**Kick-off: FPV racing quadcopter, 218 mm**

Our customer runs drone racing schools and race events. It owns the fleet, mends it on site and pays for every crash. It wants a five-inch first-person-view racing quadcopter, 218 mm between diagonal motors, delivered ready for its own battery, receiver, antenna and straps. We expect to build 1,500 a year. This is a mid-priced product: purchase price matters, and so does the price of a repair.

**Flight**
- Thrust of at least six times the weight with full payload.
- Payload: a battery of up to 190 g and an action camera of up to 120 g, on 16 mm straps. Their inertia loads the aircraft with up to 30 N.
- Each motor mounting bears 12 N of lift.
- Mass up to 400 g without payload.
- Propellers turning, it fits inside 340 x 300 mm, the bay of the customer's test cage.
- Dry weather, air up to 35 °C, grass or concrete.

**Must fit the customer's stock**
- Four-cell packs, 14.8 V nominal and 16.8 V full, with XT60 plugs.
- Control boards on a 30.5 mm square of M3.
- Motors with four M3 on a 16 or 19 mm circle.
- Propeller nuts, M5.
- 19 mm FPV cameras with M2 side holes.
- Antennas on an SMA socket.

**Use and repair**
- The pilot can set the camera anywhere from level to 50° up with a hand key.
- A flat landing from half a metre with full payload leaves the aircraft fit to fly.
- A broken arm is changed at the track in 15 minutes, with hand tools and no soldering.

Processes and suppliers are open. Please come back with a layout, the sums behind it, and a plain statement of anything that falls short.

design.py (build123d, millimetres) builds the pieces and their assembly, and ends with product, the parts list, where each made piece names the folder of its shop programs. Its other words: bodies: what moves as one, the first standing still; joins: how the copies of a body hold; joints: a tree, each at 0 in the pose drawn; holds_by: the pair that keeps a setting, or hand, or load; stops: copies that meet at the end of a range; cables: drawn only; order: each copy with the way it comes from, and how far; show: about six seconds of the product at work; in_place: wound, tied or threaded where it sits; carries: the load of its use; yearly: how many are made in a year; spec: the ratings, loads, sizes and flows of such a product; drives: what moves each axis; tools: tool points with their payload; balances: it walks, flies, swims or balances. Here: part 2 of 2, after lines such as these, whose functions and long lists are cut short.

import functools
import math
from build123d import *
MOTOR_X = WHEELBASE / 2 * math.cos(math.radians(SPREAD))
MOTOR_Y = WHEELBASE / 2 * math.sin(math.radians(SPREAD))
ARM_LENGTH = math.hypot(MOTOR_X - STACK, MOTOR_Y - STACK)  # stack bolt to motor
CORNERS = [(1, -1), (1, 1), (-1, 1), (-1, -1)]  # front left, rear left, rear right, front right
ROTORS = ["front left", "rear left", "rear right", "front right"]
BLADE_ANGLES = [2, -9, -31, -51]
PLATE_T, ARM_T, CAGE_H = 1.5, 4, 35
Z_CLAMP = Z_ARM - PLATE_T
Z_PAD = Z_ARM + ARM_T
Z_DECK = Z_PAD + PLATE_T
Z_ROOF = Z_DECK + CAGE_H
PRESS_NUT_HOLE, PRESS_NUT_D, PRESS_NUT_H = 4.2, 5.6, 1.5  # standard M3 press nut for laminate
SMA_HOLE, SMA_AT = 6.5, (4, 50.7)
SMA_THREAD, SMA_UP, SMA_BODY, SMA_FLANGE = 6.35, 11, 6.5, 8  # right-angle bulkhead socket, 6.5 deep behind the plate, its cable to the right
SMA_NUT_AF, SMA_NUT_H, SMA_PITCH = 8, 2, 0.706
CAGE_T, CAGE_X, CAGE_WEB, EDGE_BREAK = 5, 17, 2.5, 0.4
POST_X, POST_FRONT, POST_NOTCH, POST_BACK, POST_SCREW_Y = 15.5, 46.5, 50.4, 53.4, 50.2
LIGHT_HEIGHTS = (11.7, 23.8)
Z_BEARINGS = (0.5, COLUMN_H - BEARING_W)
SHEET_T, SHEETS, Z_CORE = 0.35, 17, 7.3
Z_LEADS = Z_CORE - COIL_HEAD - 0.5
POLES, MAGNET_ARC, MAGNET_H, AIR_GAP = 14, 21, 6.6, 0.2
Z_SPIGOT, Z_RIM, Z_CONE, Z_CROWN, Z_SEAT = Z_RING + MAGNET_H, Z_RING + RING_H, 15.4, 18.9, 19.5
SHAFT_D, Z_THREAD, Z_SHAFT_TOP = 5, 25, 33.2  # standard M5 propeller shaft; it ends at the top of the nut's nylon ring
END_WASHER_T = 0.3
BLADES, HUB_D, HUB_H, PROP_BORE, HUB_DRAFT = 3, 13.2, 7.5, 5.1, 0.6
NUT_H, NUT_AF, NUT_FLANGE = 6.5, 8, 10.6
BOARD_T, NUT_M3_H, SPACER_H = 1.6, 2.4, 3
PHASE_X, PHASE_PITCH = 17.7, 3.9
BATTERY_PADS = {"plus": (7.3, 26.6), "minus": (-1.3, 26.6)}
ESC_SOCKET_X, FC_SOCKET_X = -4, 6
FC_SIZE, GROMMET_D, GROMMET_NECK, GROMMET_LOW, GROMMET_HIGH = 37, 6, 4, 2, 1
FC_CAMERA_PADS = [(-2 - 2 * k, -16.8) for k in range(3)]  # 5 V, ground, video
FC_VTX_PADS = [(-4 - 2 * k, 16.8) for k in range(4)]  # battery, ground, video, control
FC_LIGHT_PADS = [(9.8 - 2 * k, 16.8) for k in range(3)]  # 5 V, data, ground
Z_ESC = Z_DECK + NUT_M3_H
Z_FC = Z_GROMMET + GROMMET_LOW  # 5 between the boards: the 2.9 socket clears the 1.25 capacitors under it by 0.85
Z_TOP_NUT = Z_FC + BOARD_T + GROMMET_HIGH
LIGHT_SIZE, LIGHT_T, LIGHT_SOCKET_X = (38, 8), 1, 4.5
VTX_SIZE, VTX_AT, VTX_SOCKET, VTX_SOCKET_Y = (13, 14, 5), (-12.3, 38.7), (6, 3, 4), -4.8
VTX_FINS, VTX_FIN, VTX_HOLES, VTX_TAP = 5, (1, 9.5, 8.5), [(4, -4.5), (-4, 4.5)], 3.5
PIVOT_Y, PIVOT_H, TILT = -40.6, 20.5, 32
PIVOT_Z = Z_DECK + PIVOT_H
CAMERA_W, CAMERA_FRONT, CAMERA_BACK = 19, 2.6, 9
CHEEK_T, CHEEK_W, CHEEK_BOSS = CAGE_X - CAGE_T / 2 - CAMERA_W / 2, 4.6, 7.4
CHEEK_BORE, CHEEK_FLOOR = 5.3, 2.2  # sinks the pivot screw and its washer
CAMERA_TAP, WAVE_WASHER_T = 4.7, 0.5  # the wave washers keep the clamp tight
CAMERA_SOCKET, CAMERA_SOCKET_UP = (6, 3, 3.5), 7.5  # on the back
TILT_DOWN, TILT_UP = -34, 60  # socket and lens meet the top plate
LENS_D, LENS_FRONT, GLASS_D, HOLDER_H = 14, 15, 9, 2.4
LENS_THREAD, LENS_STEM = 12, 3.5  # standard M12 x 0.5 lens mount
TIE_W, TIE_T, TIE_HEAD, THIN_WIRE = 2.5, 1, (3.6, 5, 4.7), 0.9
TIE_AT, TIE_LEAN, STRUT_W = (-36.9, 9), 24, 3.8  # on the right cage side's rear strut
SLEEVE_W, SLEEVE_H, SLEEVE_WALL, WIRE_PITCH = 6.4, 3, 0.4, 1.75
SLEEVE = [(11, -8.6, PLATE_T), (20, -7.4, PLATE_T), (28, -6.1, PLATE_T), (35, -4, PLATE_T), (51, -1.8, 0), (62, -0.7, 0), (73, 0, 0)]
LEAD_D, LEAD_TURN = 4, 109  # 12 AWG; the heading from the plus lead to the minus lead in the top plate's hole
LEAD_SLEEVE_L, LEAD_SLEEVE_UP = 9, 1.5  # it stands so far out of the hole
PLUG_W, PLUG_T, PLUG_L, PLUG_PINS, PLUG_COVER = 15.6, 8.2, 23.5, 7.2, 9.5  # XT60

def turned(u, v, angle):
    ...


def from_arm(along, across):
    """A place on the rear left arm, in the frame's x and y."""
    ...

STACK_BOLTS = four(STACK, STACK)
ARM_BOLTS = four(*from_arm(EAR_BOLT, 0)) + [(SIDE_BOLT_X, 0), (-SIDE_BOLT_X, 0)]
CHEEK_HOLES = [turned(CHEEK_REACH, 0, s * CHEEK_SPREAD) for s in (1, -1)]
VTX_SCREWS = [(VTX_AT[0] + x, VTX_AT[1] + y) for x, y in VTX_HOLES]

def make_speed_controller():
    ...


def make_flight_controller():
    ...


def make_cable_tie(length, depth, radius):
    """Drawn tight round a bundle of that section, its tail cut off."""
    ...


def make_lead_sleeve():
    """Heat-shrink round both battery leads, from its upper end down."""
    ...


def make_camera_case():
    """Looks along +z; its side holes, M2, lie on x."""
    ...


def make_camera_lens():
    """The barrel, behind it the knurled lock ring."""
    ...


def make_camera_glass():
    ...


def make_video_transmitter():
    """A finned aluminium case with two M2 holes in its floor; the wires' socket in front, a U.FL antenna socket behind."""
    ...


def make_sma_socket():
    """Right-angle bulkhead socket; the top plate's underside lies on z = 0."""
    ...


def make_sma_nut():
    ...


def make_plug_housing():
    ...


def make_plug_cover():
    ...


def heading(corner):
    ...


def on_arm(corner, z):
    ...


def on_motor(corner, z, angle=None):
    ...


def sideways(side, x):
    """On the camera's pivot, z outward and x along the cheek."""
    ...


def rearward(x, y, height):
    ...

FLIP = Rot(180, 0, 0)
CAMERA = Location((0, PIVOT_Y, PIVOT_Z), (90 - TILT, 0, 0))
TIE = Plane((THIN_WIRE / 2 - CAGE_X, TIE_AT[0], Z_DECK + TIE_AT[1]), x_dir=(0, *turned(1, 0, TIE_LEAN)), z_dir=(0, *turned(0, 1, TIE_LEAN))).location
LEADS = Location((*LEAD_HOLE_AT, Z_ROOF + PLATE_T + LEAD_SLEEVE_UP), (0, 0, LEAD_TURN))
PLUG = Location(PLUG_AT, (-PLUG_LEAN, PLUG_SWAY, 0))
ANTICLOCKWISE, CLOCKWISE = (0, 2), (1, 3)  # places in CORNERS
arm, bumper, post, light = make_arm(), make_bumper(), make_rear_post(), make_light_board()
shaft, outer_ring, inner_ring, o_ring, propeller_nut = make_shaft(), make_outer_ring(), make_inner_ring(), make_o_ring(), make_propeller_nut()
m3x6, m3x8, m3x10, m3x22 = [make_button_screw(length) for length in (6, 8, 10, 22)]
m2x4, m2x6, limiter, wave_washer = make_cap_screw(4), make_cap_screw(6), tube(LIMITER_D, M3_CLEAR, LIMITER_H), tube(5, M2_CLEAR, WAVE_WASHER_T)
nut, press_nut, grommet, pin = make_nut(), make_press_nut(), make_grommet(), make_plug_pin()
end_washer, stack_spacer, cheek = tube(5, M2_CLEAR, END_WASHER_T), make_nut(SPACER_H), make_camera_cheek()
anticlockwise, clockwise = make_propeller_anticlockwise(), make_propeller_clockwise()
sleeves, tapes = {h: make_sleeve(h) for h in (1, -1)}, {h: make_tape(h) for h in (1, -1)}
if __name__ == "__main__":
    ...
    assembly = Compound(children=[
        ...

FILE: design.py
        *[on_motor(c, Z_BEARINGS[0] - END_WASHER_T) * end_washer for c in CORNERS],  # End washer
        *[on_motor(c, Z_BEARINGS[0] - END_WASHER_T) * FLIP * m2x4 for c in CORNERS],  # End screw
        *[on_motor(CORNERS[i], Z_SEAT, BLADE_ANGLES[i]) * anticlockwise for i in ANTICLOCKWISE],  # Propeller anticlockwise
        *[on_motor(CORNERS[i], Z_SEAT, BLADE_ANGLES[i]) * clockwise for i in CLOCKWISE],  # Propeller clockwise
        *[on_motor(CORNERS[i], Z_SEAT + HUB_H, 25) * propeller_nut for i in ANTICLOCKWISE],  # Propeller nut black
        *[on_motor(CORNERS[i], Z_SEAT + HUB_H, 15) * propeller_nut for i in CLOCKWISE],  # Propeller nut blue
        *[Location((x, y, Z_CLAMP)) * FLIP * m3x22 for x, y in STACK_BOLTS],  # Stack bolt
        *[Location((x, y, Z_DECK)) * nut for x, y in STACK_BOLTS],  # Stack nut
        Location((0, 0, Z_ESC)) * make_speed_controller(),  # Speed controller-1
        *[Location((x, y, Z_ESC + BOARD_T)) * stack_spacer for x, y in STACK_BOLTS],  # Stack spacer
        *[Location((x, y, Z_FC)) * grommet for x, y in STACK_BOLTS],  # Grommet
        Location((0, 0, Z_FC)) * make_flight_controller(),  # Flight controller-1
        *[Location((x, y, Z_TOP_NUT)) * nut for x, y in STACK_BOLTS],  # Nylon nut
        Location((*VTX_AT, Z_DECK)) * make_video_transmitter(),  # Video transmitter-1
        Location((*SMA_AT, Z_ROOF)) * make_sma_socket(),  # SMA socket-1
        Location((*SMA_AT, Z_ROOF + PLATE_T)) * make_sma_nut(),  # SMA nut-1
        *[Location((x, y, Z_PAD)) * FLIP * m2x4 for x, y in VTX_SCREWS],  # Transmitter screw
        *[rearward(0, POST_NOTCH, h) * light for h in LIGHT_HEIGHTS],  # Light board
        *[rearward(s * POST_X, POST_NOTCH + LIGHT_T, h) * m2x4 for h in LIGHT_HEIGHTS for s in (1, -1)],  # Light screw
        CAMERA * make_camera_case(),  # Camera case-1
        CAMERA * make_camera_lens(),  # Camera lens-1
        CAMERA * make_camera_glass(),  # Camera glass-1
        *[sideways(s, (CAMERA_W + CHEEK_T) / 2) * cheek for s in (1, -1)],  # Camera cheek
        *[sideways(s, CAMERA_W / 2 + CHEEK_FLOOR) * wave_washer for s in (1, -1)],  # Wave washer
        *[sideways(s, CAMERA_W / 2 + CHEEK_FLOOR + WAVE_WASHER_T) * m2x6 for s in (1, -1)],  # Camera screw
        *[sideways(s, CAGE_X - CAGE_T / 2 + CAGE_WEB) * Pos(x, y) * m2x6 for s in (1, -1) for x, y in CHEEK_HOLES],  # Cheek screw
        TIE * make_cable_tie(STRUT_W, CAGE_T + THIN_WIRE, 0.3),  # Cable tie-1
        LEADS * make_lead_sleeve(),  # Lead sleeve-1
        LEADS * Pos(0, 0, -LEAD_SLEEVE_UP - PLATE_T - TIE_HEAD[2] / 2) * make_cable_tie(2 * (LEAD_D + SLEEVE_WALL), LEAD_D + 2 * SLEEVE_WALL, LEAD_D / 2 + 0.3),  # Lead tie-1
        *[on_arm(CORNERS[i], Z_PAD) * sleeves[1] for i in CLOCKWISE],  # Wire sleeve
        *[on_arm(CORNERS[i], Z_PAD) * sleeves[-1] for i in ANTICLOCKWISE],  # Wire sleeve mirrored
        *[on_arm(CORNERS[i], Z_PAD) * tapes[1] for i in CLOCKWISE],  # Arm tape
        *[on_arm(CORNERS[i], Z_PAD) * tapes[-1] for i in ANTICLOCKWISE],  # Arm tape mirrored
        PLUG * make_plug_housing(),  # Plug housing-1
        PLUG * make_plug_cover(),  # Plug cover-1
        *[PLUG * Pos(s * PLUG_PINS / 2, 0) * pin for s in (1, -1)],  # Plug pin
    ])


# ---- Product
def copies(name, count, first=1):
    return [f"{name}-{k}" for k in range(first, first + count)]


def of_motor(name, i, count=1):
    return copies(name, count, i * count + 1)


def handed(i, anticlockwise_name, clockwise_name):
    return f"{clockwise_name if i % 2 else anticlockwise_name}-{i // 2 + 1}"


def shaft_of(i):
    return f"Shaft-{i + 1}"


def propeller_of(i):
    return handed(i, "Propeller anticlockwise", "Propeller clockwise")


def nut_of(i):
    return handed(i, "Propeller nut black", "Propeller nut blue")


def sleeve_of(i):
    return handed(i, "Wire sleeve mirrored", "Wire sleeve")


def tape_of(i):
    return handed(i, "Arm tape mirrored", "Arm tape")


def put(names, way=None, travel=None):
    names = [names] if isinstance(names, str) else names
    return {"put": names, "from": way, "travel": travel} if way else {"put": names}


UP, DOWN, LEFT, RIGHT, AFT, FORE = [0, 0, 1], [0, 0, -1], [1, 0, 0], [-1, 0, 0], [0, 1, 0], [0, -1, 0]


def motor_steps(i):
    sheets, outers, inners = of_motor("Lamination", i, SHEETS), of_motor("Bearing outer ring", i, 2), of_motor("Bearing inner ring", i, 2)
    n = i + 1
    return [
        {"group": f"core {n}", "steps": [put(sheets[0]), *[put(s, UP, 3) for s in sheets[1:]]]},
        {"group": f"stator {n}", "steps": [put(f"@core {n}"), {"put": [f"Stator winding-{n}"], "in_place": "wound"}]},
        # Once its glue has set, the bell is balanced to 0.03 g mm (G6.3) with a dab of epoxy putty in the dish, which is not drawn
        {"group": f"bell {n}", "steps": [put(f"Bell cap-{n}"), put(shaft_of(i), DOWN, 22), put(f"Flux ring-{n}", DOWN, 18), put(of_motor("Magnet", i, POLES), DOWN, 15),
                                         put(f"Preload ring-{n}", DOWN, 17)]},
        {"group": f"motor {n}", "steps": [put(f"Motor base-{n}"), put([outers[0], inners[0]], DOWN, 7), put([outers[1], inners[1]], UP, 7), put(f"@stator {n}", UP, 12),
                                          put(f"@bell {n}", UP, 18), put(f"End washer-{n}", DOWN, 4), put(f"End screw-{n}", DOWN, 7)]},
    ]


def cheek_steps(n, cage, side):
    return [put(f"Camera cheek-{n}", side, 8), put(f"Wave washer-{n}", side, 5), put(f"Camera screw-{n}", side, 10), put(cage, side, 8), put(copies("Cheek screw", 2, 2 * n - 1), side, 10)]


def motor_joins(i):
    n, sheets = i + 1, of_motor("Lamination", i, SHEETS)
    return [*[[lower, upper, "glue"] for lower, upper in zip(sheets, sheets[1:])], *[[s, f"Motor base-{n}", "glue"] for s in sheets],
            *[[f"Stator winding-{n}", s, "tie"] for s in (sheets[0], sheets[-1])],
            *[[r, f"Motor base-{n}", "press"] for r in of_motor("Bearing outer ring", i, 2)],  # a light press; the end screw and O-ring draw both against the land
            [of_motor("Bearing inner ring", i, 2)[1], shaft_of(i), "press"],  # a close sliding fit, held between its balls and the O-ring
            [shaft_of(i), f"Bell cap-{n}", "press"], [f"Bell cap-{n}", f"Flux ring-{n}", "press"],
            *[[m, f"Flux ring-{n}", "glue"] for m in of_motor("Magnet", i, POLES)],
            [tape_of(i), f"Arm-{n}", "glue"], [tape_of(i), sleeve_of(i), "tie"]]


def cable(d, finish, points, first, last, body="frame"):
    """A cable through points; it leaves along first and arrives along last, on the body named."""
    ways = [first, *[[c - a for a, c in zip(p, q)] for p, q in zip(points, points[2:])], last]
    bodies = ["frame"] * (len(points) - 1) + [body]
    return {"d": d, "finish": finish, "through": [[b, [round(v, 2) for v in p], [round(v / math.hypot(*w), 3) for v in w]] for b, p, w in zip(bodies, points, ways)]}


def spot(place, x, y, z):
    return tuple((place * Pos(x, y, z)).position)


def phase_wire(corner, k):
    """From the winding, out through the base's window and along the sleeve to its pad; k = 0 is the pad nearest the middle."""
    (sx, sy), shift = corner, (k - 1) * WIRE_PITCH
    rows = [(ARM_LENGTH - 9, 0, Z_LEADS - SLEEVE_H / 2), *reversed(SLEEVE)]
    points = [(*from_arm(along, across + shift), Z_PAD + under + SLEEVE_H / 2) for along, across, under in rows]
    pad_y, top = (k + 0.5) * PHASE_PITCH, Z_ESC + BOARD_T + 0.8
    points += [(PHASE_X + 5.5, pad_y + (3.3, 2.4, 1.5)[k], top - 1.2), (PHASE_X, pad_y, top)]
    back = turned(-1, 0, heading(corner))
    wire = cable(1.6, "black rubber", [(sx * x, sy * y, z) for x, y, z in points], [*back, -2], [-sx, -0.3 * sy, 0])
    wire["through"][1][2] = [round(back[0], 3), round(back[1], 3), 0]
    return wire


def above_deck(x, y, height):
    return x, y, Z_DECK + height


def battery_lead(pole, side, finish, lean, route):
    """From its pad in one sweep into the sleeve, and on to the plug."""
    held = [spot(LEADS, -side * LEAD_D / 2, 0, z) for z in (-LEAD_SLEEVE_L, 0)]
    points = [(*BATTERY_PADS[pole], Z_ESC + BOARD_T), *held, *[above_deck(*p) for p in route], spot(PLUG, side * PLUG_PINS / 2, 0, 0), spot(PLUG, side * PLUG_PINS / 2, 0, 5)]
    lead = cable(LEAD_D, finish, points, lean, tuple(PLUG.z_axis.direction))
    stations = lead["through"]
    stations[1][2], stations[2][2], stations[-2][2] = UP, UP, stations[-1][2]
    return lead


def harness_wire(k, finish):
    """From the flight controller's socket, in a slack, half-twisted loop that passes no vibration, to the speed controller's."""
    upper, lower, edge, pin = Z_FC - 1.5, Z_ESC + BOARD_T + 1.5, -FC_SIZE / 2, k - len(HARNESS_WIRES) // 2
    loop = [(13, -25 - pin, 9.5), (19 + pin, -24.5, 5.8), (13.5, -25.2 + pin, 2 - 0.4 * pin), (2, -25.2 + pin, 3)]
    return cable(0.8, finish, [(FC_SOCKET_X - pin, edge, upper), *[above_deck(*p) for p in loop], (ESC_SOCKET_X + pin, edge, lower)], FORE, AFT)


def camera_wire(k, finish):
    """From the flight controller up through the tie, then in a loop that lets the camera tilt."""
    x, y = FC_CAMERA_PADS[k]
    top, end = Z_FC + BOARD_T, spot(CAMERA, 1.25 * (1 - k), CAMERA_SOCKET_UP, -CAMERA_BACK - CAMERA_SOCKET[2])
    look = [0, -math.cos(math.radians(TILT)), math.sin(math.radians(TILT))]
    dip = [(-8 - k, -26.5, 8.5), (-12.5 - 0.6 * k, -31, 4 - k)]
    held = [spot(TIE, 1 - k, -CAGE_T / 2, z) for z in (-TIE_W, 0, TIE_W)]
    loop = [(-13, -36 - k, 14.5 + 0.5 * k), (-12, -31, 18 + k), (-10 - 0.5 * k, -21, 17.5 + k), (-3 - 1.25 * k, -18.5 - 0.5 * k, 16 + 1.2 * k)]
    points = [(x, y, top), (x - 1.5, y - 4, top + 3.8), *[above_deck(*p) for p in dip], *held, *[above_deck(*p) for p in loop], end]
    return cable(THIN_WIRE, finish, points, UP, look, "camera")


def vtx_wire(k, finish):
    """Over the speed controller's capacitor, down into the transmitter's socket."""
    x, y = FC_VTX_PADS[k]
    end_x, end_y = VTX_AT[0] + 1.25 * (1.5 - k), VTX_AT[1] + VTX_SOCKET_Y
    arch = [(x - 0.5, y + 2, 17), ((x + end_x) / 2, 25.5, 20), (end_x, end_y - 1.2, 16), (end_x, end_y, VTX_SIZE[2] + VTX_SOCKET[2])]
    return cable(THIN_WIRE, finish, [(x, y, Z_FC + BOARD_T), *[above_deck(*p) for p in arch]], UP, DOWN)


def light_wire(k, finish):
    """From the flight controller round the plus lead to the upper light board."""
    x, y = FC_LIGHT_PADS[k]
    route = [(10.3 - k, 24, 13), (9 - k, 30, 17), (6 - k, 37, 22.5), (LIGHT_SOCKET_X + 1 - k, POST_NOTCH - 4.2, LIGHT_HEIGHTS[1])]
    return cable(THIN_WIRE, finish, [(x, y, Z_FC + BOARD_T), *[above_deck(*p) for p in route]], [0, 1, 1], AFT)


def light_link(k, finish):
    """From the upper light board, past the minus lead, to the lower."""
    (low, high), y = LIGHT_HEIGHTS, POST_NOTCH - 4.2
    route = [(-LIGHT_SOCKET_X + 1 - k, y, high), (2.5 - k, y - 3.5, (low + high) / 2), (LIGHT_SOCKET_X + 1 - k, y, low)]
    return cable(THIN_WIRE, finish, [above_deck(*p) for p in route], [0.6, -1, -0.4], AFT)


def antenna_lead():
    """From the transmitter's antenna socket up in front of the light boards, and from the right into the SMA socket."""
    x, y = VTX_AT[0] + 3.5, VTX_AT[1] + VTX_SIZE[1] / 2 + 0.8
    route = [(x, y, VTX_SIZE[2] / 2 + 1), (x, 47.4, 12), (-9.2, 48.2, 21), (-5.6, 49.2, 28.4), (SMA_AT[0] - SMA_BODY / 2, SMA_AT[1], CAGE_H - SMA_BODY / 2)]
    return cable(1.2, "black rubber", [above_deck(*p) for p in route], UP, LEFT)


def thread(male, d, pitch, start, end):
    return {"male": male, "d": d, "pitch": pitch, "from": start, "to": end}


def lens_thread(male):
    return thread(male, LENS_THREAD, 0.5, [0, 0, CAMERA_FRONT + HOLDER_H], [0, 0, CAMERA_FRONT + HOLDER_H - LENS_STEM + 0.5])


CARBON = {"material": "phenolic laminate", "finish": "#2a2b2c plastic"}
RED = {"material": "aluminium 7075-T6", "finish": "#9c1428 anodised aluminium"}
BLACK = {"material": "aluminium 7075-T6", "finish": "#1b1b1e anodised aluminium"}
CAMERA_UNIT = "FPV micro camera 19 mm with brass M2 inserts, 600 lines, 2.1 mm lens, 5 V 0.5 W"
PLUG_UNIT = "XT60H battery plug with cover, 60 A"
SLEEVE_STOCK = {"bought": "heat-shrink sleeve 6 mm, 62 long", "material": "HDPE", "finish": "black plastic", "grams": 0.4, "flexible": True}
TIE_STOCK = {"material": "PA6", "finish": "black plastic", "grams": 0.15}
TAPE_STOCK = {"bought": "PVC insulating tape 16 mm", "material": "PVC", "finish": "black plastic", "grams": 0.3, "flexible": True}
NUT_THREAD = [thread(False, SHAFT_D, 0.8, [0, 0, 0], [0, 0, NUT_H - 0.3])]
THIN_WIRES = ["red rubber", "black rubber", "yellow rubber"]
LIGHT_WIRES = ["red rubber", "white rubber", "black rubber"]
VTX_WIRES = [*THIN_WIRES, "white rubber"]
HARNESS_WIRES = ["red rubber", "black rubber", "#7a4fa8 rubber", "green rubber", "#4fc3c0 rubber", "white rubber", "blue rubber"]

product = {
    "name": "FPV racing quadcopter, 218 mm",
    "yearly": 1500,
    "pieces": {
        "Main plate": {"folder": "main_plate", **CARBON},
        "Clamp plate": {"folder": "clamp_plate", **CARBON},
        "Top plate": {"folder": "top_plate", **CARBON},
        "Arm": {"folder": "arm", **CARBON},
        "Cage left": {"folder": "cage_left", **RED},
        "Cage right": {"folder": "cage_right", **RED},
        "Rear post": {"folder": "rear_post", **RED},
        "Camera cheek": {"folder": "camera_cheek", **BLACK},
        "Bumper": {"folder": "bumper", "material": "TPU", "finish": "#d8322f plastic"},
        "Motor base": {"folder": "motor_base", **BLACK},
        "Bell cap": {"folder": "bell_cap", **BLACK},
        "Flux ring": {"folder": "flux_ring", "material": "structural steel S355", "finish": "black paint"},
        "Lamination": {"folder": "lamination", "material": "electrical steel M270-35A", "finish": "steel"},
        "Shaft": {"folder": "shaft", "material": "titanium grade 2", "finish": "titanium"},
        "Propeller anticlockwise": {"folder": "propeller_anticlockwise", "material": "PC", "finish": "clear"},
        "Propeller clockwise": {"folder": "propeller_clockwise", "material": "PC", "finish": "clear"},
        "Speed controller": {"folder": "speed_controller", "material": "FR4", "finish": "black plastic"},
        "Flight controller": {"folder": "flight_controller", "material": "FR4", "finish": "black plastic"},
        "Light board": {"folder": "light_board", "material": "FR4", "finish": "black plastic"},
        "Stator winding": {"bought": "enamelled copper wire 0.55 mm on 0.1 slot film, nine turns a tooth in delta: 2300 KV, 16.8 V 30 A", "material": "copper", "finish": "copper", "grams": 4.8},
        "Magnet": {"bought": "neodymium arc magnet N52H, R12.8 x R11.7 x 6.6, 21 degrees", "material": "neodymium", "finish": "nickel", "grams": 0.24},
        "Bearing outer ring": {"bought": "BEARING 684"},
        "Bearing inner ring": {"bought": "BEARING 684"},
        "Preload ring": {"bought": "ORING 4x1"},
        "End washer": {"bought": "ISO7089 M2"},
        "End screw": {"bought": "ISO4762 M2x4"},
        "Propeller nut black": {"bought": "flanged nylon-insert lock nut M5, aluminium", **BLACK, "grams": 0.6, "threads": NUT_THREAD},
        "Propeller nut blue": {"bought": "flanged nylon-insert lock nut M5, aluminium", **BLACK, "finish": "#1c62c8 anodised aluminium", "grams": 0.6, "threads": NUT_THREAD},
        "Press nut": {"bought": "knurled press nut M3 for laminate, hole 4.2, steel", "material": "steel", "finish": "zinc steel", "grams": 0.3,
                      "threads": [thread(False, 3, 0.5, [0, 0, PRESS_NUT_H], [0, 0, -PLATE_T])]},
        "Arm bolt": {"bought": "ISO7380 M3x8", "finish": "blackened steel"},
        "Foot screw": {"bought": "ISO7380 M3x6", "finish": "blackened steel"},
        "Top screw": {"bought": "ISO7380 M3x6", "finish": "blackened steel"},
        "Bumper screw": {"bought": "ISO7380 M3x10", "finish": "blackened steel"},
        "Bumper ring": {"bought": "spacer ring 3.2 x 4.5 x 1.5, steel", "material": "steel", "finish": "zinc steel", "grams": 0.09},
        "Motor screw": {"bought": "ISO7380 M3x8", "finish": "blackened steel"},
        "Stack bolt": {"bought": "ISO7380 M3x22", "finish": "blackened steel"},
        "Light screw": {"bought": "ISO4762 M2x4", "finish": "blackened steel"},
        "Transmitter screw": {"bought": "ISO4762 M2x4", "finish": "blackened steel"},
        "Camera screw": {"bought": "ISO4762 M2x6", "finish": "blackened steel"},
        "Cheek screw": {"bought": "ISO4762 M2x6", "finish": "blackened steel"},
        "Wave washer": {"bought": "DIN137 M2", "finish": "blackened steel"},
        "Stack nut": {"bought": "ISO4032 M3", "finish": "blackened steel"},
        "Nylon nut": {"bought": "nylon hexagon nut M3", "material": "PA6", "finish": "black plastic", "grams": 0.05, "threads": [thread(False, 3, 0.5, [0, 0, 0], [0, 0, NUT_M3_H])]},
        "Stack spacer": {"bought": "hexagon spacer M3 x 3, tapped through, 5.5 across flats, aluminium", **BLACK, "grams": 0.16,
                         "threads": [thread(False, 3, 0.5, [0, 0, 0], [0, 0, SPACER_H])]},
        "Cable tie": {"bought": "black UV-stabilised nylon cable tie, 2.5 wide, closed round a flat strut", **TIE_STOCK},
        "Lead tie": {"bought": "black UV-stabilised nylon cable tie, 2.5 wide, closed round two leads", **TIE_STOCK},  # too wide for the hole: a pull on the plug ends at the top plate
        "Lead sleeve": {**SLEEVE_STOCK, "bought": "glue-lined heat-shrink sleeve 9 mm, 9 long", "grams": 0.1},
        "Grommet": {"bought": "silicone damping grommet M3 for a 4 mm hole", "material": "silicone", "finish": "black rubber", "grams": 0.09},
        "Camera case": {"bought": CAMERA_UNIT, "material": "ABS", "finish": "black plastic", "grams": 4.5,
                        "threads": [thread(False, 2, 0.4, [s * CAMERA_W / 2, 0, 0], [s * (CAMERA_W / 2 - CAMERA_TAP), 0, 0]) for s in (1, -1)] + [lens_thread(False)]},
        "Camera lens": {"bought": CAMERA_UNIT, "material": "ABS", "finish": "#303034 plastic", "grams": 3, "threads": [lens_thread(True)]},
        "Camera glass": {"bought": CAMERA_UNIT, "material": "glass", "finish": "#101018 plastic", "grams": 0.3},
        # Antenna, receiver, battery and strap are the buyer's; the antenna goes on before the battery is plugged in
        "Video transmitter": {"bought": "video transmitter 5.8 GHz in a finned aluminium case, 25, 200 and 500 mW set by wire, 7 to 26 V 3 W", **BLACK, "grams": 4,
                              "threads": [thread(False, 2, 0.4, [x, y, 0], [x, y, VTX_TAP]) for x, y in VTX_HOLES]},
        "SMA socket": {"bought": "right-angle SMA bulkhead socket on a 40 mm coaxial cable with U.FL plug", "material": "brass", "finish": "gold", "grams": 3,
                       "threads": [thread(True, SMA_THREAD, SMA_PITCH, [0, 0, 0], [0, 0, SMA_UP])]},
        "SMA nut": {"bought": "hexagon nut for SMA bulkhead socket, 8 across flats", "material": "brass", "finish": "gold", "grams": 0.4,
                    "threads": [thread(False, SMA_THREAD, SMA_PITCH, [0, 0, 0], [0, 0, SMA_NUT_H])]},
        "Plug housing": {"bought": PLUG_UNIT, "material": "PA6", "finish": "#f6b231 plastic", "grams": 1.3},
        "Plug cover": {"bought": PLUG_UNIT, "material": "PA6", "finish": "#555b68 plastic", "grams": 0.8},
        "Plug pin": {"bought": PLUG_UNIT, "material": "brass", "finish": "gold", "grams": 1.1},
        "Wire sleeve": SLEEVE_STOCK, "Wire sleeve mirrored": SLEEVE_STOCK,
        "Arm tape": TAPE_STOCK, "Arm tape mirrored": TAPE_STOCK,
    },
    "bodies": {
        "frame": ["Main plate-1"],
        **{f"{name} rotor": [shaft_of(i), propeller_of(i), nut_of(i), *of_motor("Magnet", i, POLES), *of_motor("Bearing inner ring", i, 2),
                             *[f"{piece}-{i + 1}" for piece in ("Bell cap", "Flux ring", "Preload ring", "End washer", "End screw")]] for i, name in enumerate(ROTORS)},
        "camera": ["Camera case-1", "Camera lens-1", "Camera glass-1", *copies("Wave washer", 2), *copies("Camera screw", 2)],
    },
    "joins": [
        *[join for i in range(4) for join in motor_joins(i)],
        *[[n, "Clamp plate-1", "press"] for n in copies("Press nut", len(ARM_BOLTS))],
        *[[g, "Flight controller-1", "snap"] for g in copies("Grommet", 4)],
        ["Cable tie-1", "Cage right-1", "tie"], ["Lead tie-1", "Lead sleeve-1", "tie"],
    ],
    "joints": [
        *[{"name": f"{name} rotor", "type": "hinge", "on": "frame", "moves": f"{name} rotor", "at": [sx * MOTOR_X, sy * MOTOR_Y, Z_PAD + Z_CORE], "axis": UP}
          for name, (sx, sy) in zip(ROTORS, CORNERS)],
        {"name": "camera tilt", "type": "hinge", "on": "frame", "moves": "camera", "at": [0, PIVOT_Y, PIVOT_Z], "axis": RIGHT, "range": [TILT_DOWN - TILT, TILT_UP - TILT],
         "holds_by": ["Wave washer-1", "Camera cheek-1"]},
    ],
    "stops": [{"joint": "camera tilt", "at": TILT_DOWN - TILT, "between": ["Camera case-1", "Top plate-1"]},
              {"joint": "camera tilt", "at": TILT_UP - TILT, "between": ["Camera lens-1", "Top plate-1"]}],
    # 2300 rpm a volt is 4.15 mN m an ampere, of which 1.4 A are losses: 0.08 N m at 21 A, 0.119 at 30 A; up to 30,000 rpm in fast flight
    # At 30 A, four fifths of the battery's voltage, a standing rotor turns 24,000 rpm and pulls 11 N: together seven times the weight with the payload
    "drives": [{"joint": f"{name} rotor", "by": [f"Stator winding-{i + 1}", f"Flux ring-{i + 1}"], "rated": 0.08, "peak": 0.119, "speed": 180000} for i, name in enumerate(ROTORS)],
    "tools": [{"on": "Top plate-1", "at": [0, 0, Z_ROOF + PLATE_T], "payload_kg": 0.31}],  # battery and action camera
    "balances": True,

    # Rails
    #   Battery, 14.8 V (16.8 full): XT60 plug, two 12 AWG leads, shunt, surge diode, speed controller; on through a 1.5 A fuse and the harness to the flight controller, 0.6 A
    #     The bridges chop, so the battery gives less than the windings carry: 54 A for 4 x 21 A, and 95 A, for seconds, for 4 x 30 A
    #     The aircraft has no main fuse or switch; the flight controller reads voltage and current, warns the pilot, and cuts the throttle back to 95 A, after 10 s to 60 A
    #   8 V, 30 mA: regulator on the speed controller, for its four gate drivers
    #   3.3 V, 60 mA: regulator on the speed controller, for its four processors and the shunt's amplifier
    #   5 V, 2 A: converter on the flight controller, for camera, lights, overlay chip and the buyer's receiver, 0.85 A together
    #   3.3 V, 150 mA: regulator on the flight controller, for processor and gyro
    # Loads
    #   Each motor: a three-phase bridge on the speed controller, three 20 AWG wires; the same wires sense the rotor's place and brake it
    #   Throttles and current signal: five wires of the seven-wire harness
    #   Camera: 5 V, ground and video from the flight controller's front pads
    #   Video transmitter: battery, ground, video and control from its rear pads; the control wire holds it at 25 mW, 0.7 W of heat, until the rotors are armed and cool it
    #   Light boards: 5 V, data and ground from its rear pads, chained
    #   Stop: the receiver's arming channel, at the flight controller's side socket; pulling the plug isolates
    # Wires at the boards' edges and at the camera end in keyed JST plugs, which are drawn as the wires' ends
    "cables": [
        *[phase_wire(corner, k) for corner in CORNERS for k in range(3)],
        battery_lead("plus", 1, "#e0392f rubber", [-0.4, 0, 1], [(-4.5, 40.2, 51), (-3.5, 44.2, 61.6), (-2.5, 51.7, 71.3)]),
        battery_lead("minus", -1, "black rubber", [0.1, 0.9, 1], [(-6.8, 45.5, 53), (-7.3, 52.7, 68)]),
        *[harness_wire(k, finish) for k, finish in enumerate(HARNESS_WIRES)],
        *[camera_wire(k, finish) for k, finish in enumerate(THIN_WIRES)],
        *[vtx_wire(k, finish) for k, finish in enumerate(VTX_WIRES)],
        *[light_wire(k, finish) for k, finish in enumerate(LIGHT_WIRES)],
        *[light_link(k, finish) for k, finish in enumerate(LIGHT_WIRES)],
        antenna_lead(),
    ],
    "order": [
        put("Clamp plate-1"),
        put(copies("Press nut", 6), DOWN, 4),
        *[put(name, UP, 6) for name in copies("Arm", 4)],
        put("Main plate-1", UP, 5),
        put(copies("Stack bolt", 4), DOWN, 25),
        put(copies("Stack nut", 4), UP, 18),
        put(copies("Arm bolt", 6), UP, 11),
        *[step for i in range(4) for step in (*motor_steps(i), put(f"@motor {i + 1}", UP, 10))],
        put(copies("Motor screw", 8), DOWN, 10),
        put(copies("Bumper", 4), DOWN, 9),
        put(copies("Bumper ring", 8), DOWN, 6),
        put(copies("Bumper screw", 8), DOWN, 14),
        put("Speed controller-1", UP, 16),  # its battery leads and motor wires are soldered on a hot plate, clipped to 0.8 and looked over before it goes on
        put(copies("Stack spacer", 4), UP, 14),
        put([sleeve_of(i) for i in range(4)], UP, 8),  # slid over the motor's wires before they are soldered, and laid down with them
        {"put": [tape_of(i) for i in range(4)], "in_place": "wound"},
        {"group": "flight controller", "steps": [put("Flight controller-1"), put(copies("Grommet", 4), DOWN, 6)]},
        put("@flight controller", UP, 12),
        put(copies("Nylon nut", 4), UP, 6),
        put("Video transmitter-1", UP, 10),
        put(copies("Transmitter screw", 2), DOWN, 8),
        # The light boards hold the posts square, and the camera the cage sides, before the foot screws are turned
        {"group": "tail", "steps": [put("Light board-1"), put(copies("Rear post", 2), FORE, 8), put("Light board-2", AFT, 8), put(copies("Light screw", 4), AFT, 8)]},
        {"group": "nose", "steps": [put(["Camera case-1", "Camera lens-1", "Camera glass-1"]), *cheek_steps(1, "Cage left-1", LEFT), *cheek_steps(2, "Cage right-1", RIGHT)]},
        put("@tail", UP, 10),
        put("@nose", UP, 10),
        put(copies("Foot screw", 4), DOWN, 10),
        {"put": ["Cable tie-1"], "in_place": "tied"},
        put("Lead sleeve-1", UP, 15),
        {"put": ["Lead tie-1"], "in_place": "tied"},
        {"group": "roof", "steps": [put("Top plate-1"), put("SMA socket-1", DOWN, 14), put("SMA nut-1", UP, 12)]},
        put("@roof", UP, 10),
        put(copies("Top screw", 6), UP, 9),
        put(["Plug housing-1", "Plug cover-1", *copies("Plug pin", 2)], UP, 20),  # soldered once the leads are through the top plate
        put([propeller_of(i) for i in range(4)], UP, 16),
        put([nut_of(i) for i in range(4)], UP, 9),
    ],
    "show": [
        {"move": {"camera tilt": -TILT}, "seconds": 0.8},
        {"move": {"camera tilt": 18}, "seconds": 0.8},
        {"light": True, "seconds": 0.4},
        {"move": {f"{name} rotor": -360 if i % 2 else 360 for i, name in enumerate(ROTORS)}, "seconds": 1.2},
        {"move": {f"{name} rotor": -2520 if i % 2 else 2520 for i, name in enumerate(ROTORS)}, "seconds": 3, "steady": True},
    ],
    "carries": [{"on": ["Top plate-1"], "newtons": 30}],  # battery and action camera at full thrust
    "spec": {"grams": 325, "volts": 14.8, "mates": [["Main plate-1", "holes 30.5"]],
             "loads": [{"on": f"Motor base-{n}", "newtons": 12, "way": UP} for n in range(1, 5)]},
}
